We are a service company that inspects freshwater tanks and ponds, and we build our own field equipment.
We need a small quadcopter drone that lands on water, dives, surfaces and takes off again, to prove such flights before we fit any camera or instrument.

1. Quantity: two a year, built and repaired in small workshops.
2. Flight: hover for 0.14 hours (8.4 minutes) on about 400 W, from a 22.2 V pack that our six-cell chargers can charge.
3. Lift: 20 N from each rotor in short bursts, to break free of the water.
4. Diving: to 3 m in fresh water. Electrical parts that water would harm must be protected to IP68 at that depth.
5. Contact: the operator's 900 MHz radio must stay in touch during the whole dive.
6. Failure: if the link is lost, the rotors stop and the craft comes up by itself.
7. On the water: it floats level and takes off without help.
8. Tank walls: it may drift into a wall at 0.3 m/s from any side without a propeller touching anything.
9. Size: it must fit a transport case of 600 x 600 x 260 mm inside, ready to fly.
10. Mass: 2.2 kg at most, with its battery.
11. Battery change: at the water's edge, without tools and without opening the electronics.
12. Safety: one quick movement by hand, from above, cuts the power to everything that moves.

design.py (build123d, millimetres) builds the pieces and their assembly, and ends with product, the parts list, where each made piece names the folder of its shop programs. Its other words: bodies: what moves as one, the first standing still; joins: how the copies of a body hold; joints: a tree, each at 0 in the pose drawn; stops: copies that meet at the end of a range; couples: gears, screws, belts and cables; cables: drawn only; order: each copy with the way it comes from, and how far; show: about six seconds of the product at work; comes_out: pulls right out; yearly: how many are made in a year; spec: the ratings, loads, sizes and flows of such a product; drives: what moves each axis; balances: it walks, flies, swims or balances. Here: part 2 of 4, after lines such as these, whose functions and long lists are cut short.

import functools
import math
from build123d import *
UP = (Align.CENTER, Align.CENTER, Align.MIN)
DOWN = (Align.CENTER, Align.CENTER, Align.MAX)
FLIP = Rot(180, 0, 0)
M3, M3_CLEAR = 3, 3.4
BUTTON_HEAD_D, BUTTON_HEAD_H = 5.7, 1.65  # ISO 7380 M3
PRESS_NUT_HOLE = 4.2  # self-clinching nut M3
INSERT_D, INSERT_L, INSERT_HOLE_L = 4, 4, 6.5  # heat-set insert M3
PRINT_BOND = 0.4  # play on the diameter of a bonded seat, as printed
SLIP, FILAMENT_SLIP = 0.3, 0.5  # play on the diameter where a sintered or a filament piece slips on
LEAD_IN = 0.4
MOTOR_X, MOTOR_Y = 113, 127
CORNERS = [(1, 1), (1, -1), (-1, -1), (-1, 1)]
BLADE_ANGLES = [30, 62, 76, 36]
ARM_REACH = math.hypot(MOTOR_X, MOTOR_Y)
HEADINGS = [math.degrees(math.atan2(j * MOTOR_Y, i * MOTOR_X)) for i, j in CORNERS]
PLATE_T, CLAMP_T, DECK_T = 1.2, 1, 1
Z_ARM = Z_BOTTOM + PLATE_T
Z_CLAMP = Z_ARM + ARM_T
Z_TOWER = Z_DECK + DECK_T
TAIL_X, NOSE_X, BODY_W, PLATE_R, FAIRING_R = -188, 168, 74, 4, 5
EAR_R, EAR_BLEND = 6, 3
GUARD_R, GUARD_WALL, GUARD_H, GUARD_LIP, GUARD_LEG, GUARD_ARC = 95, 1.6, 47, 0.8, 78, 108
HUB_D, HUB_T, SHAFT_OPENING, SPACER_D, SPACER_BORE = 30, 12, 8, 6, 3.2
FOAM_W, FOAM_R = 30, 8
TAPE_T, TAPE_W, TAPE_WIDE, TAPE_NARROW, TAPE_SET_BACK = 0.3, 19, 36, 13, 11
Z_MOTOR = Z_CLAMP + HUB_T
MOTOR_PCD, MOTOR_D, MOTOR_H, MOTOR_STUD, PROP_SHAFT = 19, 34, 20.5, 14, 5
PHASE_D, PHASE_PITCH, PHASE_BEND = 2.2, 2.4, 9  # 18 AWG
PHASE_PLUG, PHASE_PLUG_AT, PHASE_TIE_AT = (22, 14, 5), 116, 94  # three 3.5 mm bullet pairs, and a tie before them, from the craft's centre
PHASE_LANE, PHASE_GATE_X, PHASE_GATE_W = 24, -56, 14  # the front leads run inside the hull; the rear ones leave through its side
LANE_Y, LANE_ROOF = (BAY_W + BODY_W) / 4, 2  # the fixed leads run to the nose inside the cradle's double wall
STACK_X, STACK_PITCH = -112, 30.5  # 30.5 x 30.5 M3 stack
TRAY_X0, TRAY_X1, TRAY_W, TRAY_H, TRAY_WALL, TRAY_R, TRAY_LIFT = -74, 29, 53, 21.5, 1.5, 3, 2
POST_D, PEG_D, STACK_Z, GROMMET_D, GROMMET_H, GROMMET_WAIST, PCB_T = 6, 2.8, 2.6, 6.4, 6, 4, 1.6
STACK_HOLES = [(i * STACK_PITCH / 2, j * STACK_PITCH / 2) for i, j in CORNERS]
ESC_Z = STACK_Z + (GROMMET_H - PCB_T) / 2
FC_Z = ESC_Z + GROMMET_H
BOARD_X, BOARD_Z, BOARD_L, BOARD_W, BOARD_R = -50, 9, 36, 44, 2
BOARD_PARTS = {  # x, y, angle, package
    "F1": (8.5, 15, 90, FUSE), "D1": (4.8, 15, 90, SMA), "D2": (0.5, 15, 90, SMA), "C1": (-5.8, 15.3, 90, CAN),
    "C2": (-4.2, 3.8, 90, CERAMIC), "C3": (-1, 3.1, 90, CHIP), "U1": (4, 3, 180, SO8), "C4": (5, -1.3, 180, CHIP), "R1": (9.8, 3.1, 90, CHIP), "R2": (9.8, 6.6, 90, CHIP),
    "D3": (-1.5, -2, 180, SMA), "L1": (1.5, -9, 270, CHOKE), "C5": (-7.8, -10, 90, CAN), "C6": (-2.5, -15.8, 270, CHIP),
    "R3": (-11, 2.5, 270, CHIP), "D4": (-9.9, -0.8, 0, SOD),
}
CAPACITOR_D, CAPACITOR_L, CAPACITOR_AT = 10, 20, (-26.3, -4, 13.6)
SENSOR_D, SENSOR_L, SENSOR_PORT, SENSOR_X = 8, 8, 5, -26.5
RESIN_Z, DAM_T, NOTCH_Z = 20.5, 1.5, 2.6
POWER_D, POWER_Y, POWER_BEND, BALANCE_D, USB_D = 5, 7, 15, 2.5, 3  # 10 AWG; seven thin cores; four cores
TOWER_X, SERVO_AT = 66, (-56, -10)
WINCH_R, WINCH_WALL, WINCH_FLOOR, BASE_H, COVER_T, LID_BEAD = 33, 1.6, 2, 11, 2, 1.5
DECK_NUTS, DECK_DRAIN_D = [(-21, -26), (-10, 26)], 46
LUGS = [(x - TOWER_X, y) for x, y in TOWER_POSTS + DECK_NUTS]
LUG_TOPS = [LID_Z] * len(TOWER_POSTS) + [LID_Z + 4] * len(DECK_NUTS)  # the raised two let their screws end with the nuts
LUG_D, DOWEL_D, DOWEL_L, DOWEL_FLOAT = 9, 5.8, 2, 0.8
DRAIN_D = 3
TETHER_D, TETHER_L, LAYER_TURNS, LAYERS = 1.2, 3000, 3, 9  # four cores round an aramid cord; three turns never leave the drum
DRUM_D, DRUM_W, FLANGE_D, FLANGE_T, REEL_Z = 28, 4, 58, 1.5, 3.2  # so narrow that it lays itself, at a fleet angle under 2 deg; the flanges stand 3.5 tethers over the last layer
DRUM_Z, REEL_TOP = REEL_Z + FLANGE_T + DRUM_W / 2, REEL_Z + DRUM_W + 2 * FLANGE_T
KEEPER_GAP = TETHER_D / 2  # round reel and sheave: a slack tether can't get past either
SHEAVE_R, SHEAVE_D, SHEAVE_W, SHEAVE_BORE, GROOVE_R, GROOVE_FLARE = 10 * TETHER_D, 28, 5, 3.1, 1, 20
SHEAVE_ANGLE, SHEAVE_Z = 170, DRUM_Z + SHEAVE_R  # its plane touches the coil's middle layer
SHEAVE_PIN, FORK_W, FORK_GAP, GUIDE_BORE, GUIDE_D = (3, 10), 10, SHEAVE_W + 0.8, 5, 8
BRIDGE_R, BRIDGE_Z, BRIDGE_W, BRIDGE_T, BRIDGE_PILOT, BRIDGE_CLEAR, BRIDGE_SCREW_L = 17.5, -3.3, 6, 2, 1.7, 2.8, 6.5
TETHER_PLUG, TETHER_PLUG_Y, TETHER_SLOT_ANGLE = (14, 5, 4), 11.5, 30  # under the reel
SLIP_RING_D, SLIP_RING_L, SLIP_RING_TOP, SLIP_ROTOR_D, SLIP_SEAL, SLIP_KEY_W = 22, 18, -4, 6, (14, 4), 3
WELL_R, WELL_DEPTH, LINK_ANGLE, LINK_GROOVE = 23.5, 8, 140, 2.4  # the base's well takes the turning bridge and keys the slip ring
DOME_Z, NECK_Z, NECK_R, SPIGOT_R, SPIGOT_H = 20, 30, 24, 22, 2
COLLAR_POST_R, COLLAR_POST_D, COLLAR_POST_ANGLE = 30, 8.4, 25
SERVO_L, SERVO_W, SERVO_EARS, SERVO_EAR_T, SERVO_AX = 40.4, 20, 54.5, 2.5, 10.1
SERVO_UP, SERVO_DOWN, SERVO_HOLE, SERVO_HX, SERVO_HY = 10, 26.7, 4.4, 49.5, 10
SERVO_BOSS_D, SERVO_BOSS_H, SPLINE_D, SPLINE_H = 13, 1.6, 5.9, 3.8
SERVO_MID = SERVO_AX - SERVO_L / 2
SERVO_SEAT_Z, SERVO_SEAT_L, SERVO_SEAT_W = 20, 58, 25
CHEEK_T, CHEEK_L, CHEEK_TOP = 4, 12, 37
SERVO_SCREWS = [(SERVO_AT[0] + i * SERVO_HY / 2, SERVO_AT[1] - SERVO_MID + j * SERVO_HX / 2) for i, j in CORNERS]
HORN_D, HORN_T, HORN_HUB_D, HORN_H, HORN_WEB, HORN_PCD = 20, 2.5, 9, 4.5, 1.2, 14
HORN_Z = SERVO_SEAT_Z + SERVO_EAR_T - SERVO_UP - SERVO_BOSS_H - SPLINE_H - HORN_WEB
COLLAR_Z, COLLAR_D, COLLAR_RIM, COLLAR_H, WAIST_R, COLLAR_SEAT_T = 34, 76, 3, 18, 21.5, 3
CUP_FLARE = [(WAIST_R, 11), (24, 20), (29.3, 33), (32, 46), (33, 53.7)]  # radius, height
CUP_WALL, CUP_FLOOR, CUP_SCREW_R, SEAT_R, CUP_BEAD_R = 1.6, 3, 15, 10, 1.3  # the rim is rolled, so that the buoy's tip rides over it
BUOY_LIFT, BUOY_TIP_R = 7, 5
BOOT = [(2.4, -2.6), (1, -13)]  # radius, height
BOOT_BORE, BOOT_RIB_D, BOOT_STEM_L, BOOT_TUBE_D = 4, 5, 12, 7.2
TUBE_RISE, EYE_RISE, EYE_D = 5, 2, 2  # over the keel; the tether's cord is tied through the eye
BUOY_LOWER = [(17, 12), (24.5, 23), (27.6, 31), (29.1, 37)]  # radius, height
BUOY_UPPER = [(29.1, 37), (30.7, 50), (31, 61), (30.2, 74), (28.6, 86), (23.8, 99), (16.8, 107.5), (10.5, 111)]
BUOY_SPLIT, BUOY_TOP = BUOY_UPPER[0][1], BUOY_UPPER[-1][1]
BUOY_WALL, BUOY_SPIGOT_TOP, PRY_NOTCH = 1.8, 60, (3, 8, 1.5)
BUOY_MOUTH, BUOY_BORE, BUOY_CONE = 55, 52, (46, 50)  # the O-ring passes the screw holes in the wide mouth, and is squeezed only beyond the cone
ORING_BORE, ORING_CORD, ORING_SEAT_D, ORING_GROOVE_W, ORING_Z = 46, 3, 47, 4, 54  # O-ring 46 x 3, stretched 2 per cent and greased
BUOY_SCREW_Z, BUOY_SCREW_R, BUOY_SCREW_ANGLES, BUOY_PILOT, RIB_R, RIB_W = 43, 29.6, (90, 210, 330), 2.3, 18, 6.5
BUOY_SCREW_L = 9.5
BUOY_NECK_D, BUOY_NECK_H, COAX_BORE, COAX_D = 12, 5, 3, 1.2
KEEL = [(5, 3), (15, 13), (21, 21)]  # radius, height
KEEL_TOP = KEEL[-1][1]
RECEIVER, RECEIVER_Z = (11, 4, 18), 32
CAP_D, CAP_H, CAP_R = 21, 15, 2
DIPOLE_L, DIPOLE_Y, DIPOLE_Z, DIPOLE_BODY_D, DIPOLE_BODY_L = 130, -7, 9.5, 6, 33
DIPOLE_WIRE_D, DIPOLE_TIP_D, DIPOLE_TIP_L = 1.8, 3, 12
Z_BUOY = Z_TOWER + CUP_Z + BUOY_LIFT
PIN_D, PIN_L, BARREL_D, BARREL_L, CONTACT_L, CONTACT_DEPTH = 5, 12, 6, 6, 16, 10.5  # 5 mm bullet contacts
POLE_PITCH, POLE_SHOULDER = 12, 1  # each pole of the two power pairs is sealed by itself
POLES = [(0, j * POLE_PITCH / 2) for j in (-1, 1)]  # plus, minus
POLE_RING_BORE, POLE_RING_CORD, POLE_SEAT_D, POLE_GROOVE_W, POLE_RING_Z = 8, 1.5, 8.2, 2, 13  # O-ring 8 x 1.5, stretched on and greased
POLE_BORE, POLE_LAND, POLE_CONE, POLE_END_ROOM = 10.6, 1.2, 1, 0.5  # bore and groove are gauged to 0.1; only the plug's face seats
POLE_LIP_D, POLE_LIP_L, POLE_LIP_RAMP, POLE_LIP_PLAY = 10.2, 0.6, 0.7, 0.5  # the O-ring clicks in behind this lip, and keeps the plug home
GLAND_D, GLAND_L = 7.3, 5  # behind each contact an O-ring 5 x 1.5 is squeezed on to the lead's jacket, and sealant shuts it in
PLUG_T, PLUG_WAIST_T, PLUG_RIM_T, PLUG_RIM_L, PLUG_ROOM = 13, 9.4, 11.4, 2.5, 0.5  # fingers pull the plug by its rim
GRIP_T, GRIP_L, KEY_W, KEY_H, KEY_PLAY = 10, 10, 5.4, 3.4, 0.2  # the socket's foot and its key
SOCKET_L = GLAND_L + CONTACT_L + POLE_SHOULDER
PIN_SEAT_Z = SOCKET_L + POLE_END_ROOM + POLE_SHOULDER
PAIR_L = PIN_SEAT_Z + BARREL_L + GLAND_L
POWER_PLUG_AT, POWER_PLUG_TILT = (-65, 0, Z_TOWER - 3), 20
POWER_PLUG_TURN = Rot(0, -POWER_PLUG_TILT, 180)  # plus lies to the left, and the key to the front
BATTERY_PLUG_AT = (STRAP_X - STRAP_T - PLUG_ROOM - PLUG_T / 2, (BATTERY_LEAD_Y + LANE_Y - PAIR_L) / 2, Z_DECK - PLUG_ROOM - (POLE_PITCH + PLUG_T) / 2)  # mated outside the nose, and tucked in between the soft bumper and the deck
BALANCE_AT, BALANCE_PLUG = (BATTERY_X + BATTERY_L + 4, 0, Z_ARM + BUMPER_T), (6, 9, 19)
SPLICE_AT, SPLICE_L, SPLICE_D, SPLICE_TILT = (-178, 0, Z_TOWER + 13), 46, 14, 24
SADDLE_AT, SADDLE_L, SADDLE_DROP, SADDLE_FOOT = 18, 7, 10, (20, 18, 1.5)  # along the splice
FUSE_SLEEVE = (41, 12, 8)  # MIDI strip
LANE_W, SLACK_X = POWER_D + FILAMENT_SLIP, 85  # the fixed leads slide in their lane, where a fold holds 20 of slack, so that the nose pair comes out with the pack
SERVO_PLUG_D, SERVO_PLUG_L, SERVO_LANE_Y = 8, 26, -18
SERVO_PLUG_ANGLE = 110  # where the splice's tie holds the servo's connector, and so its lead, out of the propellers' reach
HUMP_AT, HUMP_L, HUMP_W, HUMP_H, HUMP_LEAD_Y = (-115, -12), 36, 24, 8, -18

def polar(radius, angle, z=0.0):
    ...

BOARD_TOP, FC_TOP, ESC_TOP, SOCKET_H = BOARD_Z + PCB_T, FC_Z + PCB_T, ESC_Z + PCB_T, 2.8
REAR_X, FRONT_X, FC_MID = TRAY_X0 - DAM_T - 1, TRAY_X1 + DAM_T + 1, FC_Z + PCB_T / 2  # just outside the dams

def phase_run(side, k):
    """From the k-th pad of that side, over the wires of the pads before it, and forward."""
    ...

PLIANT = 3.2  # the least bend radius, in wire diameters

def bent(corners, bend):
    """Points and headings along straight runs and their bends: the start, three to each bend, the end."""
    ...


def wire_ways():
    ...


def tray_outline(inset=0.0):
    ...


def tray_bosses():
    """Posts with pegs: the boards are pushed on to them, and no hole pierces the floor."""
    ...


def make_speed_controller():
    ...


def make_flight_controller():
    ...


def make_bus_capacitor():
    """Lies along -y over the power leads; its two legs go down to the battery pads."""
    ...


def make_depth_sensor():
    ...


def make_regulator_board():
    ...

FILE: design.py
AT_ESC, AT_FC, AT_BOARD = Pos(0, 0, ESC_Z), Pos(0, 0, FC_Z), Pos(BOARD_X, 0, BOARD_Z)
AT_CAPACITOR = Pos(CAPACITOR_AT)
AT_SENSOR = Pos(SENSOR_X, TRAY_W / 2 - TRAY_WALL, FC_MID) * Rot(-90, 0, 0)


def make_potting():
    """The epoxy as it sets round boards and wires."""
    contents = [AT_ESC * make_speed_controller(), AT_FC * make_flight_controller(), AT_BOARD * make_regulator_board(), AT_CAPACITOR * make_bus_capacitor(), AT_SENSOR * make_depth_sensor()]
    with BuildPart() as resin:
        extrude(Pos(0, 0, TRAY_WALL) * tray_outline(TRAY_WALL), amount=RESIN_Z - TRAY_WALL)
        packages = [Location((BOARD_X + x, y, BOARD_TOP), (0, 0, angle)) * Box(*package, align=UP, mode=Mode.PRIVATE) for x, y, angle, package in BOARD_PARTS.values()]
        for shapes in (tray_bosses(), wire_ways(), packages, *contents):
            add(shapes, mode=Mode.SUBTRACT)
        with Locations((BOARD_X + BOARD_PARTS["U1"][0], BOARD_PARTS["U1"][1], BOARD_Z)):  # solder on the thermal vias
            Box(2, 4.4, 1.3, align=DOWN, mode=Mode.SUBTRACT)
        with Locations(*[(x, y, STACK_Z) for x, y in STACK_HOLES]):
            Cylinder(GROMMET_D / 2, 2 * GROMMET_H, align=UP, mode=Mode.SUBTRACT)
        add(resin.solids().sort_by(SortBy.VOLUME)[-1], mode=Mode.REPLACE)
    return resin.part


# ---------------------------------------------------------------- winch

SHEAVE_PLANE = Plane.XZ.rotated((0, 0, SHEAVE_ANGLE))  # its x runs from the tower's axis toward the reel
SHEAVE_ROOM, SHROUD_R = SHEAVE_D / 2 + KEEPER_GAP, FLANGE_D / 2 + KEEPER_GAP


def winch_outline():
    """Both lobes and the four lugs."""
    with BuildSketch() as outline:
        with Locations((0, 0), SERVO_AT):
            Circle(WINCH_R)
        for lug in LUGS:
            centre = min((Vector(0, 0), Vector(SERVO_AT)), key=lambda c: (c - Vector(lug)).length)
            SlotCenterPoint((centre + Vector(lug)) / 2, lug, LUG_D)
    return outline.sketch


def make_winch_base():
    """A tub that fits closely round the reel, with a trough from there to the sheave."""
    inner, key = WINCH_R - WINCH_WALL, Location((*SERVO_AT, 0), (0, 0, LINK_ANGLE))
    with BuildPart() as base:
        extrude(winch_outline(), amount=BASE_H)
        with BuildSketch(Plane.XY.offset(WINCH_FLOOR)) as hollow:  # cored out beside the trough
            Circle(inner)
            with Locations(SERVO_AT):
                Circle(SHROUD_R + WINCH_WALL, mode=Mode.SUBTRACT)
            SlotCenterPoint(polar(WINCH_R / 2, SHEAVE_ANGLE), polar(WINCH_R, SHEAVE_ANGLE), FORK_W, mode=Mode.SUBTRACT)
        extrude(amount=BASE_H, mode=Mode.SUBTRACT)
        with BuildSketch():  # drains, through the deck
            add(hollow.sketch_local)
            Circle(DECK_DRAIN_D / 2, mode=Mode.INTERSECT)
        extrude(amount=WINCH_FLOOR, mode=Mode.SUBTRACT)
        with BuildSketch(SHEAVE_PLANE):
            with Locations((SHEAVE_R, SHEAVE_Z)):
                Circle(SHEAVE_ROOM)
                Rectangle(WINCH_R, 2 * SHEAVE_ROOM, align=(Align.MIN, Align.CENTER))
        extrude(amount=FORK_GAP / 2, both=True, mode=Mode.SUBTRACT)
        with Locations(SERVO_AT):
            Cylinder(WELL_R, WELL_DEPTH, align=DOWN)
        with Locations((*SERVO_AT, BASE_H)):
            CounterBoreHole(WELL_R - WINCH_WALL, SHROUD_R, BASE_H - WINCH_FLOOR, BASE_H + WELL_DEPTH - WINCH_WALL)
            Hole(SLIP_RING_D / 2 + 2 * SLIP)  # the slip ring floats in it, and only its key is held
        with Locations(key):
            Box(SLIP_RING_D / 2 + SLIP_KEY_W + 2 * SLIP, SLIP_KEY_W + 3 * SLIP, WELL_DEPTH, align=(Align.MIN, Align.CENTER, Align.MAX), mode=Mode.SUBTRACT)
        with Locations(key * Pos(WELL_R + 0.5, 0, 0)):  # the slip ring's lead comes out on the deck
            Box(WINCH_R, LINK_GROOVE, LINK_GROOVE, align=(Align.MIN, Align.CENTER, Align.MIN), mode=Mode.SUBTRACT)
        with Locations(*LUGS):
            Hole(M3_CLEAR / 2)
        with Locations(*[(x, y, BASE_H) for x, y in LUGS[::3]]):
            CounterSinkHole((DOWEL_D + SLIP) / 2, DOWEL_D / 2 + SLIP, DOWEL_L + 0.5)
        with BuildSketch(Plane.XY.offset(BASE_H)):  # the far dowel floats along the line between the two
            with Locations(LUGS[3]):
                SlotCenterToCenter(DOWEL_FLOAT, DOWEL_D + SLIP, rotation=math.degrees(math.atan2(LUGS[0][1] - LUGS[3][1], LUGS[0][0] - LUGS[3][0])))
        extrude(amount=-DOWEL_L - 0.5, mode=Mode.SUBTRACT)
        with Locations(Plane((WINCH_R, 0, WINCH_FLOOR + DRAIN_D / 2 + 0.2), z_dir=(1, 0, 0))):
            Hole(DRAIN_D / 2, 2 * WINCH_WALL)
    return base.part


def make_winch_cover():
    """The reel's lid with the servo's seat, and the dome, in which a closed fork holds the sheave."""
    inner, seat_y, top = WINCH_R - WINCH_WALL, SERVO_AT[1] - SERVO_MID, COLLAR_Z + SPIGOT_H
    with BuildPart() as cover:
        with Locations((*SERVO_AT, BASE_H)):
            Cylinder(WINCH_R + LID_BEAD, COVER_T, align=UP)
        fillet(cover.edges().group_by(Axis.Z)[-1], LID_BEAD)
        extrude(Pos(0, 0, BASE_H) * winch_outline(), amount=COVER_T)
        for lug, lug_top in zip(LUGS, LUG_TOPS):
            with Locations((*lug, BASE_H)):
                Cylinder(LUG_D / 2 - LEAD_IN, lug_top - BASE_H, align=UP)
        with BuildSketch(Plane.XY.offset(BASE_H)):
            with Locations((SERVO_AT[0], seat_y)):
                RectangleRounded(SERVO_SEAT_W, SERVO_SEAT_L, 3)
        extrude(amount=SERVO_SEAT_Z - BASE_H)
        with Locations((SERVO_AT[0] - SERVO_W / 2 - SLIP, seat_y + SERVO_L / 2, BASE_H)):  # the cheek steadies the servo's case
            Box(CHEEK_T, CHEEK_L, CHEEK_TOP - BASE_H, align=(Align.MAX, Align.MAX, Align.MIN))
        with BuildSketch(Plane.XZ):
            with BuildLine():
                Polyline((NECK_R, NECK_Z), (NECK_R, COLLAR_Z), (SPIGOT_R, COLLAR_Z), (SPIGOT_R, top - LEAD_IN), (SPIGOT_R - LEAD_IN, top), (0, top), (0, BASE_H), (WINCH_R, BASE_H), (WINCH_R, DOME_Z))
                RadiusArc((WINCH_R, DOME_Z), (NECK_R, NECK_Z), -NECK_R)
            make_face()
        revolve(axis=Axis.Z)
        with BuildPart(mode=Mode.SUBTRACT):  # the dome is hollow, but for the fork and the lid over the reel
            with BuildSketch(Plane.XZ):
                Polygon((0, BASE_H), (inner, BASE_H), (inner, DOME_Z - 0.5), (NECK_R + 3.5, NECK_Z - 5), (SPIGOT_R - WINCH_WALL, NECK_Z + 0.5), (SPIGOT_R - WINCH_WALL, top), (0, top), align=None)
            revolve(axis=Axis.Z)
            with Locations((*SERVO_AT, BASE_H)):
                Cylinder(SHROUD_R + WINCH_WALL, COVER_T, align=UP, mode=Mode.SUBTRACT)
            with BuildSketch():
                SlotCenterPoint(polar(WINCH_R / 2, SHEAVE_ANGLE), polar(WINCH_R, SHEAVE_ANGLE), FORK_W)
            extrude(amount=top, mode=Mode.SUBTRACT)
        with Locations((0, 0, BASE_H)):
            with PolarLocations(COLLAR_POST_R, 4, COLLAR_POST_ANGLE):  # they run down the dome as ribs
                Cylinder(COLLAR_POST_D / 2, COLLAR_Z - BASE_H, align=UP)
        with BuildSketch(SHEAVE_PLANE):
            with Locations((SHEAVE_R, SHEAVE_Z)):
                Circle(SHEAVE_ROOM)
                Rectangle(2 * SHEAVE_ROOM, SHEAVE_Z, align=(Align.CENTER, Align.MAX))
        extrude(amount=FORK_GAP / 2, both=True, mode=Mode.SUBTRACT)
        with Locations((0, 0, top)):
            Hole(GUIDE_BORE / 2, top - SHEAVE_Z)
        with Locations(SHEAVE_PLANE.location * Pos(SHEAVE_R, SHEAVE_Z)):
            Cylinder(SHEAVE_BORE / 2, FORK_W, mode=Mode.SUBTRACT)
        with Locations((SERVO_AT[0], seat_y, SERVO_SEAT_Z)):
            Box(SERVO_W + 0.5, SERVO_L + 0.5, SERVO_SEAT_Z, align=DOWN, mode=Mode.SUBTRACT)
        with Locations(*[(x, y, SERVO_SEAT_Z) for x, y in SERVO_SCREWS], *[polar(COLLAR_POST_R, COLLAR_POST_ANGLE + 90 * k, COLLAR_Z) for k in range(4)]):
            Hole(INSERT_D / 2, INSERT_HOLE_L)
        with Locations(*[(x, y, BASE_H) for x, y in LUGS[::3]]):  # two hollow dowels centre the reel in its tub
            Cylinder(DOWEL_D / 2, DOWEL_L, align=DOWN)
        with Locations(*LUGS):
            Hole(M3_CLEAR / 2)
    return cover.part


def make_sheave():
    """Acetal on a stainless pin; the groove is flared for the tether's swing from the first layer to the last."""
    rim, root, flare = SHEAVE_D / 2, SHEAVE_R - TETHER_D / 2, math.radians(GROOVE_FLARE)
    flank = (root + GROOVE_R * (1 - math.sin(flare)), GROOVE_R * math.cos(flare))
    mouth = flank[1] + (rim - flank[0]) * math.tan(flare)
    with BuildPart() as sheave:
        with BuildSketch(Plane.XZ):
            with BuildLine():
                side = [flank, (rim, mouth), (rim, SHEAVE_W / 2), (SHEAVE_BORE / 2, SHEAVE_W / 2)]
                Polyline(*side, *[(r, -z) for r, z in side[::-1]])
                ThreePointArc(flank, (root, 0), (flank[0], -flank[1]))
            make_face()
        revolve(axis=Axis.Z)
    return sheave.part


def make_reel():
    """Screwed to the servo's horn. Nothing stands out between its flanges or above them."""
    drum, flange, low, high = DRUM_D / 2, FLANGE_D / 2, DRUM_Z - DRUM_W / 2, DRUM_Z + DRUM_W / 2
    hole, pilot, foot = BUTTON_HEAD_D / 2 + 0.4, (HORN_D + SLIP) / 2, BRIDGE_Z + BRIDGE_T
    with BuildPart() as reel:
        with BuildSketch(Plane.XZ):
            Polygon((hole, REEL_Z), (flange, REEL_Z), (flange, low - LEAD_IN), (flange - 2, low), (drum, low), (drum, high), (flange - 2, high), (flange, high + LEAD_IN), (flange, REEL_TOP),
                    (pilot + LEAD_IN, REEL_TOP), (pilot, REEL_TOP - LEAD_IN), (pilot, HORN_Z), (hole, HORN_Z), align=None)
        revolve(axis=Axis.Z)
        with PolarLocations(HORN_PCD / 2, 4, 45):
            Hole(M3_CLEAR / 2)
        with Locations((0, 0, foot)):
            with PolarLocations(BRIDGE_R, 2):
                Cylinder(BRIDGE_W / 2, REEL_Z - foot, align=UP)
                Cylinder(BRIDGE_PILOT / 2, BRIDGE_SCREW_L - BRIDGE_T + 0.5, align=UP, mode=Mode.SUBTRACT)
        with BuildSketch(Plane.XY.offset(REEL_Z)):  # the tether's inner end comes up through the flange, under which its cord is knotted
            with Locations(Location(polar(drum + TETHER_D, TETHER_SLOT_ANGLE), (0, 0, TETHER_SLOT_ANGLE + 90))):
                SlotOverall(8, 2 * TETHER_D - 0.2)
        extrude(amount=FLANGE_T, mode=Mode.SUBTRACT)
    return reel.part


def make_slip_ring_bridge():
    """Carries the slip ring by its rotor, under the reel."""
    with BuildPart() as bridge:
        with BuildSketch():
            SlotCenterToCenter(2 * BRIDGE_R, BRIDGE_W)
            Circle(SLIP_ROTOR_D / 2 + BRIDGE_T)
            Circle((SLIP_ROTOR_D + PRINT_BOND) / 2, mode=Mode.SUBTRACT)
            with PolarLocations(BRIDGE_R, 2):
                Circle(BRIDGE_CLEAR / 2, mode=Mode.SUBTRACT)
        extrude(amount=BRIDGE_T)
    return bridge.part


def make_slip_ring_body():
    """Hangs from z = 0. A lip seal shuts its top, its lead is potted into the foot, and the key lies toward +x."""
    with BuildPart() as body:
        Cylinder(SLIP_RING_D / 2, SLIP_RING_L, align=DOWN)
        chamfer(body.edges().group_by(Axis.Z)[0], 1)
        with Locations((0, 0, -WELL_DEPTH / 4)):
            Box(SLIP_RING_D / 2 + SLIP_KEY_W, SLIP_KEY_W, WELL_DEPTH / 2, align=(Align.MIN, Align.CENTER, Align.MAX))
        CounterBoreHole(SLIP_ROTOR_D / 2 + 0.05, SLIP_SEAL[0] / 2, SLIP_SEAL[1], SLIP_RING_L - 3)
    return body.part


def make_slip_ring_seal():
    shaft, seat, width = SLIP_ROTOR_D / 2, SLIP_SEAL[0] / 2, SLIP_SEAL[1]
    with BuildPart() as seal:
        with BuildSketch(Plane.XZ):
            Polygon((seat, 0), (seat - 1, 0), (seat - 1, 1 - width), (shaft + 1.3, 1 - width), (shaft + 1, -0.5), (shaft + 0.4, -0.5), (shaft, -1), (shaft + 0.5, -width), (seat, -width), align=None)
        revolve(axis=Axis.Z)
    return seal.part


def make_slip_ring_rotor():
    proud = BRIDGE_Z + BRIDGE_T - SLIP_RING_TOP
    with BuildPart() as rotor:
        with Locations((0, 0, proud)):
            Cylinder(SLIP_ROTOR_D / 2, SLIP_RING_L + proud - 3.1, align=DOWN)
    return rotor.part


def make_servo_case():
    """The ears' underside lies on z = 0 and the output's axis is z."""
    with BuildPart() as case:
        with Locations((SERVO_MID, 0, -SERVO_DOWN)):
            Box(SERVO_L, SERVO_W, SERVO_UP + SERVO_DOWN, align=UP)
        fillet(case.edges().filter_by(Axis.Z), 1)
        for z in (5, -17.5):  # seams between lid, middle and floor
            with BuildSketch(Plane.XY.offset(z)):
                with Locations((SERVO_MID, 0)):
                    Rectangle(SERVO_L + 1, SERVO_W + 1)
                    RectangleRounded(SERVO_L - 0.6, SERVO_W - 0.6, 0.7, mode=Mode.SUBTRACT)
            extrude(amount=0.4, mode=Mode.SUBTRACT)
        with BuildSketch():
            with Locations((SERVO_MID, 0)):
                RectangleRounded(SERVO_EARS, SERVO_W, 1.6)
                with GridLocations(SERVO_HX, SERVO_HY, 2, 2):
                    Circle(SERVO_HOLE / 2, mode=Mode.SUBTRACT)
        extrude(amount=SERVO_EAR_T)
        with Locations((0, 0, SERVO_UP)):
            Cylinder(SERVO_BOSS_D / 2, SERVO_BOSS_H, align=UP)
        with Locations((0, 0, SERVO_UP + SERVO_BOSS_H)):
            Hole(SPLINE_D / 2 + 0.05, 4)
        with Locations((SERVO_AX, 0, 4 - SERVO_DOWN)):
            Box(3, 4, 5.5)  # the lead's seal
        with Locations((SERVO_MID, 0, -SERVO_DOWN)):
            with GridLocations(SERVO_L - 6, SERVO_W - 6, 2, 2):
                Cylinder(1.8, 1.5, mode=Mode.SUBTRACT)  # the case's screws
    return case.part


def make_servo_output():
    top = SERVO_UP + SERVO_BOSS_H + SPLINE_H
    with BuildPart() as output:
        with Locations((0, 0, top)):
            Cylinder(SPLINE_D / 2, SPLINE_H + 3.9, align=DOWN)
            with PolarLocations(SPLINE_D / 2, 25):
                Box(0.6, 0.3, SPLINE_H - 0.4, align=DOWN, mode=Mode.SUBTRACT)
            Hole(M3 / 2, SPLINE_H + 1)
    return output.part


def make_servo_horn():
    with BuildPart() as horn:
        Cylinder(HORN_D / 2, HORN_T, align=UP)
        Cylinder(HORN_HUB_D / 2, HORN_H, align=UP)
        with Locations((0, 0, HORN_H)):
            CounterBoreHole(M3_CLEAR / 2, SPLINE_D / 2, HORN_H - HORN_WEB)
        with BuildSketch(Plane.XY.offset(HORN_WEB)):
            with PolarLocations(SPLINE_D / 2, 25):
                Rectangle(0.5, 0.26)
        extrude(amount=HORN_H - HORN_WEB)
        with PolarLocations(HORN_PCD / 2, 4, 45):
            Hole(M3 / 2)
    return horn.part


# ---------------------------------------------------------------- tower and buoy


def make_collar():
    """A shell with a guide tube, which leads the tether from the sheave to the cup."""
    recess, guide, ceiling, foot = SPIGOT_R + SLIP / 2, GUIDE_BORE / 2, COLLAR_H - WINCH_WALL, SPIGOT_H + SLIP
    with BuildPart() as collar:
        with BuildSketch(Plane.XZ):
            with BuildLine():
                Polyline((WAIST_R, COLLAR_H), (guide, COLLAR_H), (guide, foot + LEAD_IN), (guide + LEAD_IN, foot), (GUIDE_D / 2, foot), (GUIDE_D / 2, ceiling), (WAIST_R - WINCH_WALL, ceiling),
                         (WAIST_R - 1, 11), (recess, 8), (recess, 0), (COLLAR_D / 2 - 1, 0), (COLLAR_D / 2, 1), (COLLAR_D / 2, COLLAR_RIM))
                Spline((COLLAR_D / 2, COLLAR_RIM), (31, 7.5), (24, 11.5), (WAIST_R, COLLAR_H), tangents=((-1, 1), (0, 1)))
            make_face()
        revolve(axis=Axis.Z)
        for k in range(4):  # cored out between the screws
            with BuildSketch(Plane.XZ.rotated((0, 0, COLLAR_POST_ANGLE + 90 * k + 12))):
                Polygon((NECK_R, 0), (COLLAR_D / 2 - 2, 0), (COLLAR_D / 2 - 2, COLLAR_RIM - 0.8), (NECK_R, 9), align=None)
            revolve(axis=Axis.Z, revolution_arc=90 - 2 * 12, mode=Mode.SUBTRACT)
        with Locations((0, 0, COLLAR_H)):
            with PolarLocations(CUP_SCREW_R, 3):
                Cylinder(COLLAR_POST_D / 2, INSERT_HOLE_L + WINCH_WALL, align=DOWN)
                Hole(INSERT_D / 2, INSERT_HOLE_L)
            with PolarLocations(COLLAR_POST_R, 4, COLLAR_POST_ANGLE):
                CounterBoreHole(M3_CLEAR / 2, COLLAR_POST_D / 2 - 0.4, COLLAR_H - COLLAR_SEAT_T)
            with PolarLocations(CUP_SCREW_R, 3, 60):
                Hole(DRAIN_D / 2, 2 * WINCH_WALL)
    return collar.part


def make_cup():
    """Its throat is a trumpet of the sheave's radius, which runs out into the buoy's conical seat."""
    guide, seat_z, slant = GUIDE_BORE / 2, BUOY_LIFT - BUOY_TIP_R, SHEAVE_R * (1 - math.sqrt(0.5))
    inside = [(r - CUP_WALL, z) for r, z in CUP_FLARE]
    with BuildPart() as cup:
        with BuildSketch(Plane.XZ):
            with BuildLine():
                trumpet = (guide + slant, seat_z + guide + slant)
                Polyline(inside[0], (WAIST_R - CUP_WALL, CUP_FLOOR), (SEAT_R + 1.5, CUP_FLOOR), (SEAT_R + 1.5, seat_z + SEAT_R), (SEAT_R, seat_z + SEAT_R), trumpet)
                RadiusArc(trumpet, (guide, 0), -SHEAVE_R)
                Polyline((guide, 0), (WAIST_R, 0), CUP_FLARE[0])
                Spline(*CUP_FLARE, tangents=((0, 1), (0.08, 1)))
                Line(CUP_FLARE[-1], inside[-1])
                Spline(*inside, tangents=((0, 1), (0.08, 1)))
            make_face()
            with Locations((CUP_FLARE[-1][0] - CUP_WALL / 2 + 0.3, CUP_FLARE[-1][1])):
                Circle(CUP_BEAD_R)
        revolve(axis=Axis.Z)
        with Locations((0, 0, CUP_FLOOR)):
            with PolarLocations(CUP_SCREW_R, 3):
                Hole(M3_CLEAR / 2, CUP_FLOOR)
            with PolarLocations(CUP_SCREW_R, 3, 60):
                Hole(DRAIN_D / 2, CUP_FLOOR)
    return cup.part


AT_BUOY_SCREWS = [Rot(0, 0, a) * Pos(BUOY_SCREW_R, 0, BUOY_SCREW_Z) * Rot(0, 90, 0) for a in BUOY_SCREW_ANGLES]

def make_buoy_bottom():
    register, spigot, groove, top = (BUOY_MOUTH - FILAMENT_SLIP) / 2, (BUOY_BORE - FILAMENT_SLIP) / 2, ORING_SEAT_D / 2, BUOY_SPIGOT_TOP
    inner, low, high = groove - BUOY_WALL, ORING_Z - ORING_GROOVE_W / 2, ORING_Z + ORING_GROOVE_W / 2  # the groove's roof slopes, to print unsupported
    inside, tube, bore = [KEEL[-1], *[(r - BUOY_WALL, z) for r, z in BUOY_LOWER[1:3]]], BOOT_TUBE_D / 2, BOOT_BORE / 2
    with BuildPart() as shell:
        with BuildSketch(Plane.XZ):
            with BuildLine():
                Polyline(*KEEL[::-1], (tube, KEEL[0][1]), (tube, KEEL_TOP + TUBE_RISE), (TETHER_D, KEEL_TOP + TUBE_RISE), (TETHER_D, BOOT_STEM_L + 2), (bore, BOOT_STEM_L + 1), (bore, LEAD_IN), (bore + LEAD_IN, 0), (BUOY_TIP_R, 0), BUOY_LOWER[0])
                Spline(*BUOY_LOWER, tangents=((1, 1), (0.2, 1)))
                Polyline(BUOY_LOWER[-1], (register, BUOY_SPLIT), (register, BUOY_CONE[0] - 0.5), (spigot, BUOY_CONE[1] - 0.5), (spigot, low), (groove, low), (groove, high - 0.5), (spigot, high + 1.7),
                         (spigot, top - 1), (spigot - 0.6, top), (inner, top), (inner, BUOY_CONE[1]), (register - BUOY_WALL, BUOY_CONE[0] - 1), (register - BUOY_WALL, BUOY_SPLIT - 3), inside[-1])
                Spline(*inside)
            make_face()
        revolve(axis=Axis.Z)
        for angle in BUOY_SCREW_ANGLES:  # ribs take the screws; one carries the receiver
            with BuildSketch(Plane.XZ.rotated((0, 0, angle))):
                Polygon((RIB_R, KEEL[1][1] + 2), *[(r - BUOY_WALL / 2, z) for r, z in BUOY_LOWER[1:3]], (register - 1, BUOY_SPLIT), (register - 1, BUOY_CONE[0]), (inner + 1, BUOY_CONE[1]), (RIB_R, BUOY_CONE[1]), align=None)
            extrude(amount=RIB_W / 2, both=True)
        with Locations(*AT_BUOY_SCREWS):
            Hole(BUOY_PILOT / 2, BUOY_SCREW_L + 1)
        with Locations(Plane((0, 0, KEEL_TOP + EYE_RISE), z_dir=(1, 0, 0))):  # the eye takes the winch's pull
            Cylinder(EYE_D / 2, BOOT_TUBE_D + 1, mode=Mode.SUBTRACT)
        with Locations((0, 0, BUOY_SPLIT)):  # a blade prises the top off here
            with PolarLocations(register + 0.2, 2):
                Box(*PRY_NOTCH, align=(Align.MIN, Align.CENTER, Align.MAX), mode=Mode.SUBTRACT)
    return shell.part


def make_tether_boot():
    """The buoy's point and the tether's bend relief; three ribs on its stem seal in the shell."""
    stem, rib = BOOT_BORE / 2 - 0.1, BOOT_RIB_D / 2
    ribs = [point for z in range(BOOT_STEM_L - 1, 2, -3) for point in ((stem, z + 0.7), (rib, z), (stem, z - 0.7))]
    with BuildPart() as boot:
        with BuildSketch(Plane.XZ):
            Polygon((BUOY_TIP_R, 0), *BOOT, (TETHER_D / 2, BOOT[-1][1]), (TETHER_D / 2, BOOT_STEM_L), (stem, BOOT_STEM_L), *ribs, (stem, 0), align=None)
        revolve(axis=Axis.Z)
    return boot.part


def make_buoy_top():
    mouth, bore, neck = BUOY_MOUTH / 2, BUOY_BORE / 2, BUOY_TOP + BUOY_NECK_H
    inside = [(r - BUOY_WALL, z) for r, z in BUOY_UPPER[2:5]] + [(r - drop, z - BUOY_WALL + drop / 2) for (r, z), drop in zip(BUOY_UPPER[5:], (1.6, 1.2, 0.4))]
    with BuildPart() as shell:
        with BuildSketch(Plane.XZ):
            with BuildLine():
                Spline(*BUOY_UPPER)
                Polyline(BUOY_UPPER[-1], (BUOY_NECK_D / 2, BUOY_TOP), (BUOY_NECK_D / 2, neck - LEAD_IN), (BUOY_NECK_D / 2 - LEAD_IN, neck), (COAX_BORE / 2, neck), (COAX_BORE / 2, inside[-1][1]), inside[-1])
                Spline(*inside)
                Polyline(inside[0], (bore, ORING_Z + ORING_GROOVE_W), (bore, BUOY_CONE[1]), (mouth, BUOY_CONE[0]), (mouth, BUOY_SPLIT + 1), (mouth + LEAD_IN, BUOY_SPLIT), BUOY_UPPER[0])
            make_face()
        revolve(axis=Axis.Z)
        with Locations(*[place * Pos(0, 0, 0.4) for place in AT_BUOY_SCREWS]):
            CounterSinkHole(1.55, 3.15, 4, 90)
    return shell.part


def make_antenna_cap():
    with BuildPart() as cap:
        Cylinder(CAP_D / 2, CAP_H, align=UP)
        fillet(cap.edges().group_by(Axis.Z)[-1], CAP_R)
        Cylinder((BUOY_NECK_D + PRINT_BOND) / 2, BUOY_NECK_H + 0.2, align=UP, mode=Mode.SUBTRACT)
        with BuildSketch(Plane.YZ):  # the dipole lies in this groove
            with Locations((DIPOLE_Y + DIPOLE_BODY_D / 2 - CAP_D / 2, DIPOLE_Z)):
                SlotOverall(CAP_D, DIPOLE_BODY_D + PRINT_BOND)
        extrude(amount=CAP_D, both=True, mode=Mode.SUBTRACT)
        with Locations((0, COAX_BORE / 2, BUOY_NECK_H)):  # the coaxial lead's way
            Box(COAX_BORE, COAX_BORE / 2 - DIPOLE_Y - 1.5, DIPOLE_Z - BUOY_NECK_H + 1.2, align=(Align.CENTER, Align.MAX, Align.MIN), mode=Mode.SUBTRACT)
    return cap.part


def make_dipole():
    body, wire, tip, half = DIPOLE_BODY_D / 2, DIPOLE_WIRE_D / 2, DIPOLE_TIP_D / 2, DIPOLE_L / 2
    side = [(CAP_D / 2 - 2, body), (DIPOLE_BODY_L / 2, tip), (DIPOLE_BODY_L / 2, wire), (half - DIPOLE_TIP_L - 1, wire), (half - DIPOLE_TIP_L, tip), (half - 0.5, tip), (half, wire), (half, 0)]
    with BuildPart() as dipole:
        with BuildSketch():
            Polygon(*side[::-1], *[(-x, r) for x, r in side], align=None)
        revolve(axis=Axis.X)
    return dipole.part


def make_buoy_keel():
    """Shot cast in epoxy, round the tube that the tether passes through. It keeps the antenna up when the buoy floats."""
    with BuildPart() as keel:
        with BuildSketch(Plane.XZ):
            Polygon((BOOT_TUBE_D / 2, KEEL[0][1]), *KEEL, (BOOT_TUBE_D / 2, KEEL_TOP), align=None)
        revolve(axis=Axis.Z)
        add(make_buoy_bottom(), mode=Mode.SUBTRACT)
    return keel.part


def make_receiver():
    with BuildPart() as receiver:
        Box(*RECEIVER, align=(Align.CENTER, Align.MAX, Align.MIN))
        fillet(receiver.edges().filter_by(Axis.Z), 1)
    return receiver.part


# ---------------------------------------------------------------- plugs and sleeves

SERVO_PLUG_ASIDE = polar((SPLICE_D + SERVO_PLUG_D) / 2, SERVO_PLUG_ANGLE)  # across the splice


def key_section(play=0.0):
    """A vee between the poles, which stops a reversed plug before the contacts meet."""
    flank = [(-PLUG_T / 2, KEY_W / 2), (KEY_H - (PLUG_T + KEY_W) / 2, KEY_W / 2)]
    with BuildSketch() as section:
        Polygon(*[(x, -y) for x, y in flank], (KEY_H - PLUG_T / 2, 0), *flank[::-1], align=None)
        if play:
            offset(amount=play, kind=Kind.INTERSECTION)
    return section.sketch


def grip_section(play=0.0):
    """The key's root clocks the socket in the deck bush."""
    with BuildSketch() as section:
        SlotCenterToCenter(POLE_PITCH, GRIP_T + 2 * play, rotation=90)
        Rectangle(PLUG_T / 2 + play, KEY_W + 2 * play, align=(Align.MAX, Align.CENTER))
    return section.sketch


def about_poles(*outline):
    """An outline of radii and heights, revolved about each pole."""
    with BuildPart() as poles:
        for pole in POLES:
            with BuildSketch(Plane(pole, x_dir=(1, 0, 0), z_dir=(0, -1, 0))):
                Polygon((0, outline[0][1]), *outline, (0, outline[-1][1]), align=None)
            revolve(axis=Axis(pole, (0, 0, 1)))
    return poles.part


def contact_seats(length):
    """From the back: the lead's gland, the contact's bonded seat, and the pin's hole in the shoulder that stops the contact."""
    gland, seat, hole, stop = GLAND_D / 2, (BARREL_D + PRINT_BOND) / 2, (PIN_D + SLIP) / 2, GLAND_L + length
    return about_poles((gland + LEAD_IN, 0), (gland, POLE_CONE), (gland, GLAND_L), (seat, GLAND_L + LEAD_IN), (seat, stop), (hole, stop), (hole, stop + POLE_SHOULDER))


def make_power_socket():
    """The live half. Each contact is sunk in a spigot with an O-ring, whose slim nose leaves room for the shut-in air."""
    land, seat, low, high = (POLE_LIP_D - POLE_LIP_PLAY) / 2, POLE_SEAT_D / 2, POLE_RING_Z - POLE_GROOVE_W / 2, POLE_RING_Z + POLE_GROOVE_W / 2
    with BuildPart() as socket:
        extrude(grip_section(), amount=GRIP_L)
        chamfer(socket.edges().group_by(Axis.Z)[0], LEAD_IN)
        extrude(Pos(0, 0, GRIP_L) * key_section(), amount=SOCKET_L - GRIP_L)
        chamfer(socket.edges().group_by(Axis.Z)[-1], LEAD_IN)
        add(about_poles((land, GRIP_L), (land, low), (seat, low), (seat, high), (land, high), (land, high + POLE_LAND), (seat, high + POLE_LAND + POLE_CONE), (seat, SOCKET_L - LEAD_IN), (seat - LEAD_IN, SOCKET_L)))
        add(contact_seats(CONTACT_L), mode=Mode.SUBTRACT)
    return socket.part


def make_power_plug():
    """As it sits on its socket. Each pin stands in a smooth bore, with a cone that leads the O-ring over the lip."""
    bore, lip, crest = POLE_BORE / 2, POLE_LIP_D / 2, GRIP_L + POLE_CONE
    with BuildPart() as plug:
        for thickness, start, end in ((PLUG_T, GRIP_L, PIN_SEAT_Z + POLE_END_ROOM), (PLUG_WAIST_T, GRIP_L, PAIR_L), (PLUG_RIM_T, PAIR_L - PLUG_RIM_L, PAIR_L)):
            with BuildSketch(Plane.XY.offset(start)):
                SlotCenterToCenter(POLE_PITCH, thickness, rotation=90)
            extrude(amount=end - start)
        add(about_poles((bore + LEAD_IN, GRIP_L), (lip, crest), (lip, crest + POLE_LIP_L), (bore, crest + POLE_LIP_L + POLE_LIP_RAMP), (bore, SOCKET_L + POLE_END_ROOM)), mode=Mode.SUBTRACT)
        add(Pos(0, 0, PAIR_L) * FLIP * contact_seats(BARREL_L), mode=Mode.SUBTRACT)
        extrude(key_section(KEY_PLAY), amount=PAIR_L, mode=Mode.SUBTRACT)
        extrude(Pos(0, 0, POLE_RING_Z + POLE_GROOVE_W) * Rot(0, 0, 180) * key_section(KEY_PLAY), amount=PAIR_L, mode=Mode.SUBTRACT)  # the other side is hollowed too, but shut at the mouth
    return plug.part


def make_socket_contact():
    """From the end of its solder cup, which the lead fills."""
    with BuildPart() as contact:
        Cylinder(BARREL_D / 2, CONTACT_L, align=UP)
        with Locations((0, 0, CONTACT_L)):
            Hole(PIN_D / 2, CONTACT_DEPTH)
    return contact.part


def make_pin_contact():
    """Its sprung pin points to -z from the barrel that takes the lead."""
    with BuildPart() as contact:
        Cylinder(PIN_D / 2, PIN_L, align=DOWN)
        chamfer(contact.edges().group_by(Axis.Z)[0], POLE_CONE)
        Cylinder(BARREL_D / 2, BARREL_L, align=UP)
    return contact.part


def make_lead_potting():
    """Fills the gland's mouth, and leaves the O-ring room to spread."""
    core, gland, depth = POWER_D / 2, GLAND_D / 2, GLAND_L - POLE_GROOVE_W
    with BuildPart() as potting:
        with BuildSketch(Plane.XZ):
            Polygon((core, 0), (gland + LEAD_IN, 0), (gland, POLE_CONE), (gland, depth), (core, depth), align=None)
        revolve(axis=Axis.Z)
    return potting.part


def make_balance_potting():
    """Shuts the open back of the capped balance plug, round its lead, toward -y."""
    with BuildPart() as potting:
        with BuildSketch(Plane.XZ):
            with Locations((0, BALANCE_PLUG[2] / 2)):
                RectangleRounded(BALANCE_PLUG[0], BALANCE_PLUG[2], 1)
            with Locations((0, BATTERY_PLUG_AT[2] - BALANCE_AT[2])):
                Circle(BALANCE_D / 2, mode=Mode.SUBTRACT)
        extrude(amount=GLAND_L)
    return potting.part


def make_splice_sleeve():
    """Along +x: the red and the black lead at its start, the plug's two leads at its end."""
    with BuildPart() as sleeve:
        for x, high in ((0, 9), (0.25 * SPLICE_L, SPLICE_D), (0.75 * SPLICE_L, SPLICE_D), (SPLICE_L, 9)):
            with BuildSketch(Plane.YZ.offset(x)):
                Ellipse(SPLICE_D / 2, high / 2)
        loft(ruled=True)
        with BuildSketch(Plane.YZ):
            SlotCenterToCenter(POWER_D, POWER_D + 0.2)
        extrude(amount=SPLICE_L, mode=Mode.SUBTRACT)
    return sleeve.part


def make_splice_saddle():
    """Stands on the deck and holds the splice, so that the arch of the power leads can't fall toward a propeller."""
    height = SPLICE_AT[2] - Z_TOWER + SADDLE_AT * math.sin(math.radians(SPLICE_TILT))
    with BuildPart() as saddle:
        with Locations(Pos(0, 0, height) * Rot(0, -SPLICE_TILT, 0)):
            with Locations((0, 0, -SPLICE_D / 4)):
                Box(SADDLE_L, SPLICE_D, 2 * height, align=DOWN)
            with Locations((0, 0, -SADDLE_DROP)):
                Box(3, 2 * SPLICE_D, 1.5, align=DOWN, mode=Mode.SUBTRACT)  # for the tie
            Cylinder(SPLICE_D / 2, SPLICE_L, rotation=(0, 90, 0), mode=Mode.SUBTRACT)
        split(bisect_by=Plane.XY)
        with BuildSketch():
            with Locations((height * math.tan(math.radians(SPLICE_TILT)), 0)):
                RectangleRounded(*SADDLE_FOOT[:2], EAR_BLEND)
        extrude(amount=SADDLE_FOOT[2])
    return saddle.part


def make_splice_tie():
    """Round the splice and the servo's connector, and through the saddle, about the splice's axis."""
    spread = math.degrees(math.acos((SPLICE_D - SERVO_PLUG_D) / (SPLICE_D + SERVO_PLUG_D)))
    with BuildPart() as tie:
        with BuildSketch(Plane.YZ):
            for t, mode in ((1, Mode.ADD), (0, Mode.SUBTRACT)):
                Circle(SPLICE_D / 2 + t, mode=mode)
                Rectangle(SPLICE_D + 2 * t, SADDLE_DROP + t, align=(Align.CENTER, Align.MAX), mode=mode)
                with Locations(SERVO_PLUG_ASIDE):
                    Circle(SERVO_PLUG_D / 2 + t, mode=mode)
                big, small = ([centre + polar(d / 2 + t, SERVO_PLUG_ANGLE + j * spread) for j in (1, -1)] for centre, d in ((Vector(), SPLICE_D), (SERVO_PLUG_ASIDE, SERVO_PLUG_D)))
                Polygon(*big, *small[::-1], align=None, mode=mode)
        extrude(amount=1.25, both=True)
        with Locations((0, SPLICE_D / 2 + 2.2, -SADDLE_DROP / 2)):
            Box(4.7, 3.6, 5)
    return tie.part


def make_lead_clip():
    """The hump on the deck: it holds the service lead down between the rear propellers."""
    with BuildPart() as clip:
        for size, z in ((1, 0), (0.85, HUMP_H * 0.45), (0.55, HUMP_H * 0.85), (0.25, HUMP_H)):
            with BuildSketch(Plane.XY.offset(z)):
                Ellipse(size * HUMP_L / 2, size * HUMP_W / 2)
        loft()
        with BuildSketch(Plane.YZ):
            with Locations((HUMP_LEAD_Y - HUMP_AT[1], 0)):
                SlotOverall(2 * USB_D + SLIP, USB_D + SLIP, rotation=90)
        extrude(amount=HUMP_L, both=True, mode=Mode.SUBTRACT)
    return clip.part


def make_flat_sleeve():
    """The strip fuse in the red lead, under heat-shrink, along +x."""
    with BuildPart() as sleeve:
        with BuildSketch(Plane.YZ):
            SlotOverall(*FUSE_SLEEVE[1:])
        extrude(amount=FUSE_SLEEVE[0])
        chamfer(sleeve.faces().filter_by(Axis.X).edges(), 1.2)
    return sleeve.part


def make_inline_plug(d, length):
    """A mated round connector under heat-shrink, along +x."""
    with BuildPart() as plug:
        with Locations(Plane.YZ):
            Cylinder(d / 2, length, align=UP)
        chamfer(plug.edges().filter_by(GeomType.CIRCLE), d / 6)
    return plug.part


def make_flat_plug(length, width, height):
    """Capped, or a mated pair, along x."""
    with BuildPart() as plug:
        Box(length, width, height, align=UP)
        fillet(plug.edges().filter_by(Axis.X), 1)
    return plug.part


# ---------------------------------------------------------------- standard parts


def socket_screw(length, head, key):
    with BuildPart() as screw:
        with BuildSketch(Plane.XZ):
            Polygon((0, -length), (M3 / 2 - 0.35, -length), (M3 / 2, 0.35 - length), (M3 / 2, 0), *head, (0, head[-1][1]), align=None)
        revolve(axis=Axis.Z)
        with BuildSketch(Plane.XY.offset(head[-1][1])):
            RegularPolygon(key / 2, 6, major_radius=False)
        extrude(amount=-0.55 * head[-1][1], mode=Mode.SUBTRACT)
    return screw.part


def make_button_screw(length):
    return socket_screw(length, [(BUTTON_HEAD_D / 2, 0), (BUTTON_HEAD_D / 2, 0.3), (2.3, 1.05), (1.3, BUTTON_HEAD_H)], 2)


def make_servo_screw():
    """ISO 7380-2: its flange covers the ear's wide hole."""
    return socket_screw(8, [(3.45, 0), (3.45, 0.7), (2.6, 0.7), (1.3, BUTTON_HEAD_H)], 2)


def tapping_screw(d, length, head):
    with BuildPart() as screw:
        with BuildSketch(Plane.XZ):
            Polygon((0, -length), (0.2, -length), (d / 2, 0.8 * d - length), *head, (0, head[-1][1]), align=None)
        revolve(axis=Axis.Z)
        with Locations((0, 0, head[-1][1])):
            with PolarLocations(0, 2, 0, 180):
                Box(d, 0.6, 1, align=DOWN, mode=Mode.SUBTRACT)
    return screw.part


def make_bridge_screw():
    return tapping_screw(2.2, BRIDGE_SCREW_L, [(1.1, 0), (2.1, 0), (2.1, 1), (1.4, 1.8)])


def make_buoy_screw():
    return tapping_screw(2.9, BUOY_SCREW_L, [(1.45, -1.3), (2.75, 0)])


def make_ring(bore, outside, width):
    with BuildPart() as ring:
        Cylinder(outside / 2, width, align=UP)
        Hole(bore / 2)
    return ring.part


def ball_track(bore, outside, width, play=0.0):
    with BuildPart() as track:
        with Locations((0, 0, width / 2)):
            Torus((bore + outside) / 4, 0.135 * (outside - bore) + play)
    return track.part


def make_inner_ring(bore, outside, width):
    with BuildPart() as ring:
        add(make_ring(bore, bore + 0.32 * (outside - bore), width))
        add(ball_track(bore, outside, width, 0.04), mode=Mode.SUBTRACT)
    return ring.part


def make_outer_ring(bore, outside, width):
    """With the balls and both shields."""
    with BuildPart() as ring:
        add(make_ring(outside - 0.3 * (outside - bore), outside, width))
        with Locations((0, 0, 0.3)):
            add(make_ring(bore + 0.32 * (outside - bore) + 0.1, outside, width - 0.6))
        add(ball_track(bore, outside, width))
    return ring.part


def make_press_nut():
    with BuildPart() as nut:
        Cylinder(3.15, 1.5, align=UP)
        Cylinder(PRESS_NUT_HOLE / 2, 0.9, align=DOWN)
        Hole(M3 / 2)
    return nut.part


def make_insert():
    with BuildPart() as insert:
        Cylinder(INSERT_D / 2, INSERT_L, align=DOWN)
        Hole(M3 / 2)
    return insert.part


def make_propeller_nut():
    with BuildPart() as nut:
        with BuildSketch():
            RegularPolygon(4, 6, major_radius=False)
        extrude(amount=4.7)
        with Locations((0, 0, 4.7)):
            Cone(3.75, 3.2, 1.5, align=UP)
        Hole(PROP_SHAFT / 2)
    return nut.part


def make_sheave_pin():
    with BuildPart() as pin:
        Cylinder(SHEAVE_PIN[0] / 2, SHEAVE_PIN[1], align=UP)
        chamfer(pin.edges().filter_by(GeomType.CIRCLE), 0.3)
    return pin.part


def make_o_ring(seat=ORING_SEAT_D, cord=ORING_CORD):
    with BuildPart() as ring:
        Torus((seat + cord) / 2, cord / 2)
    return ring.part


# ---------------------------------------------------------------- places

AT_MOTORS = [Pos(i * MOTOR_X, j * MOTOR_Y, Z_MOTOR) * Rot(0, 0, a) for (i, j), a in zip(CORNERS, HEADINGS)]
AT_PROPS = [Pos(i * MOTOR_X, j * MOTOR_Y, Z_MOTOR + MOTOR_H) * Rot(0, 0, a) for (i, j), a in zip(CORNERS, BLADE_ANGLES)]
AT_GUARDS = [Pos(i * MOTOR_X, j * MOTOR_Y, Z_CLAMP) * Rot(0, 0, 90 - 90 * i) for i, j in CORNERS]
AT_ARMS = [Rot(0, 0, a) * Pos(ARM_REACH, 0, Z_ARM) for a in HEADINGS]
AT_ARM_PLUGS, AT_ARM_TIES = ([place * Pos(r - ARM_REACH, 0, 0) for place in AT_ARMS] for r in (PHASE_PLUG_AT, PHASE_TIE_AT))
AT_TRAY = Pos(STACK_X, 0, Z_ARM + TRAY_LIFT)
AT_WINCH = Pos(TOWER_X, 0, Z_TOWER)
AT_REEL = AT_WINCH * Pos(*SERVO_AT, 0)
AT_SERVO = AT_REEL * Pos(0, 0, SERVO_SEAT_Z + SERVO_EAR_T) * Rot(0, 0, -90) * FLIP
AT_SLIP_RING = AT_REEL * Pos(0, 0, SLIP_RING_TOP) * Rot(0, 0, LINK_ANGLE)
AT_SHEAVE = AT_WINCH * SHEAVE_PLANE.location * Pos(SHEAVE_R, SHEAVE_Z)
AT_BUOY = Pos(TOWER_X, 0, Z_BUOY)
AT_POWER_PLUG = Pos(POWER_PLUG_AT) * POWER_PLUG_TURN
AT_BATTERY_PLUG = Pos(BATTERY_PLUG_AT) * Rot(-90, 0, 0)
AT_POLES = [pair * Pos(pole) for pair in (AT_BATTERY_PLUG, AT_POWER_PLUG) for pole in POLES]
AT_GLANDS = [*AT_POLES, *[place * Pos(0, 0, PAIR_L) * FLIP for place in AT_POLES]]
AT_SPLICE = Pos(SPLICE_AT) * Rot(0, -SPLICE_TILT, 0)
AT_SADDLE = AT_SPLICE * Pos(SADDLE_AT, 0, 0)
AT_SERVO_PLUG = AT_SADDLE * Pos(-SERVO_PLUG_L / 2, SERVO_PLUG_ASIDE.X, SERVO_PLUG_ASIDE.Y)
COLLAR_POSTS = [polar(COLLAR_POST_R, COLLAR_POST_ANGLE + 90 * k) for k in range(4)]
CUP_POSTS = [polar(CUP_SCREW_R, 120 * k) for k in range(3)]
RED_WIRE, BLACK_WIRE, WHITE_WIRE = "#c8202c rubber", "black rubber", "white rubber"


def on_leg(corner, width):
    i, j = CORNERS[corner]
    return Pos(i * (MOTOR_X - GUARD_LEG + TAPE_SET_BACK + width / 2), j * MOTOR_Y, Z_CLAMP) * Rot(0, 0, 90 - 90 * j)


def on_arc(corner, width):
    i, j = CORNERS[corner]
    turn = GUARD_ARC - math.degrees((TAPE_SET_BACK - 2 + width / 2) / (GUARD_R + GUARD_WALL + FOAM_W / 2))
    return Pos(i * MOTOR_X, j * MOTOR_Y, Z_CLAMP) * Rot(0, 0, 90 - 90 * j - i * j * turn)


def spot(place, *point):
    return (place * Pos(*point)).position


def strand(body, corners, bend, aside=0.0):
    """Stations on one body; aside shifts them level to the left."""
    return [(body, point + Vector(-way.Y, way.X) * aside, way) for point, way in bent(corners, bend)]


def cable(d, finish, *strands, cores=1):
    stations = [station for run in strands for station in run]
    return {"d": d, "cores": cores, "finish": finish, "through": [[body, [round(v, 2) for v in point], [round(v, 3) for v in way]] for body, point, way in stations]}


def lead(d, finish, corners, bend, aside=0.0, cores=1):
    return cable(d, finish, strand("frame", corners, bend, aside), cores=cores)


def potted(d, run):
    return strand("frame", [spot(AT_TRAY, *point) for point in run], PLIANT * d)


def leaving(d, finish, run, corners, bend, cores=1):
    """Out of the resin, and on through these corners."""
    return cable(d, finish, potted(d, run)[:-1], strand("frame", [spot(AT_TRAY, *run[-1]), *corners], bend), cores=cores)


def phase_wires(corner, k):
    """From the speed controller to the arm's plug, and from there to the winding. The three leave the resin one above another, and lie side by side on the arm."""
    (i, j), heading, half = CORNERS[corner], HEADINGS[corner], PHASE_PLUG[0] / 2
    run, aside = phase_run(j, k if i > 0 else k + 3), j * (1 - k) * PHASE_PITCH
    on_arm, on_clamp, mouth = Z_CLAMP + PHASE_PITCH / 2, Z_CLAMP + CLAMP_T + PHASE_PITCH / 2, spot(AT_TRAY, *run[-1])
    if i > 0:
        shared = [(-30, j * PHASE_LANE, on_clamp), (2, j * PHASE_LANE, on_clamp), polar(67, heading, on_clamp), polar(80, heading, on_arm)]
        fanned = [(-52, mouth.Y, mouth.Z), *[(x, j * PHASE_LANE + aside, on_clamp) for x in (-40, -30)]]
    else:
        shared = [(PHASE_GATE_X, j * 44, on_arm), (PHASE_GATE_X, -j * PHASE_GATE_X * MOTOR_Y / MOTOR_X, on_arm)]
        fanned = [(PHASE_GATE_X - j * aside, y, z) for y, z in ((mouth.Y, mouth.Z), (j * BODY_W / 2, on_arm), (j * 44, on_arm))]
    inner = [potted(PHASE_D, run)[:-1], strand("frame", [mouth, *fanned], PHASE_BEND)[:-1], strand("frame", [*shared, polar(PHASE_PLUG_AT - half, heading, on_arm)], PHASE_BEND, aside)]
    outer = [polar(r, heading, z) for r, z in ((PHASE_PLUG_AT + half, on_arm), (PHASE_PLUG_AT + half + 5, on_arm), (ARM_REACH - HUB_D / 2 - 6, Z_MOTOR + 1.6), (ARM_REACH - 13, Z_MOTOR + 1.6))]
    return [cable(PHASE_D, BLACK_WIRE, *inner), lead(PHASE_D, BLACK_WIRE, outer, PHASE_BEND, aside)]


def tether():
    """From its plug under the reel through the flange, round drum and sheave, and up the tower to the receiver."""
    winch, reel, buoy = (functools.partial(spot, place) for place in (AT_WINCH, AT_REEL, AT_BUOY))
    first_r, low, plug_z = (DRUM_D + TETHER_D) / 2, DRUM_Z - (LAYER_TURNS - 1) * TETHER_D / 2, REEL_Z - TETHER_PLUG[2] / 2
    last_r, under_sheave = first_r + (LAYERS - 1) * TETHER_D, polar(SHEAVE_R + 1, SHEAVE_ANGLE, DRUM_Z)
    reach = Vector(under_sheave.X, under_sheave.Y) - Vector(SERVO_AT)
    start, leaves = TETHER_SLOT_ANGLE - 35, math.degrees(math.atan2(reach.Y, reach.X) + math.acos(last_r / reach.length))
    inner_end = [reel(TETHER_PLUG[0] / 2 + x, TETHER_PLUG_Y, plug_z) for x in (0, 3)] + [reel(polar(first_r + 1, TETHER_SLOT_ANGLE - 12, low)), reel(polar(first_r, start, low))]
    turns, coil = LAYER_TURNS * LAYERS - 1 + (start - leaves) % 360 / 360, []
    sixths = round(6 * turns)
    for k in range(sixths):
        layer, along = divmod(k * LAYERS / sixths, 1)
        angle = start - 360 * turns * k / sixths
        coil.append(("reel", reel(polar(first_r + layer * TETHER_D, angle, low + (LAYER_TURNS - 1) * TETHER_D * abs(layer % 2 - along))), polar(1, angle - 90)))
    off_drum = [("frame", reel(polar(last_r, leaves, DRUM_Z + TETHER_D)), polar(1, leaves - 90))]
    guided = [winch(under_sheave), winch(0, 0, DRUM_Z), winch(0, 0, COLLAR_Z)]
    in_buoy = [buoy(0, 0, BOOT[-1][1]), buoy(0, 0, RECEIVER_Z - 4), buoy(0, RIB_R - 2, RECEIVER_Z - 4), buoy(0, RIB_R - 2, RECEIVER_Z)]
    bend = PLIANT * TETHER_D
    return cable(TETHER_D, BLACK_WIRE, strand("reel", inner_end, bend)[:-1], coil, off_drum, strand("frame", guided, SHEAVE_R), strand("buoy", in_buoy, bend), cores=4)


def fold(half, z):
    """A fixed lead's slack in the cradle's lane, from the nose rearward."""
    return [(SLACK_X + i * x, LANE_Y, z + rise) for i in (1, -1) for x, rise in half[::-i]]
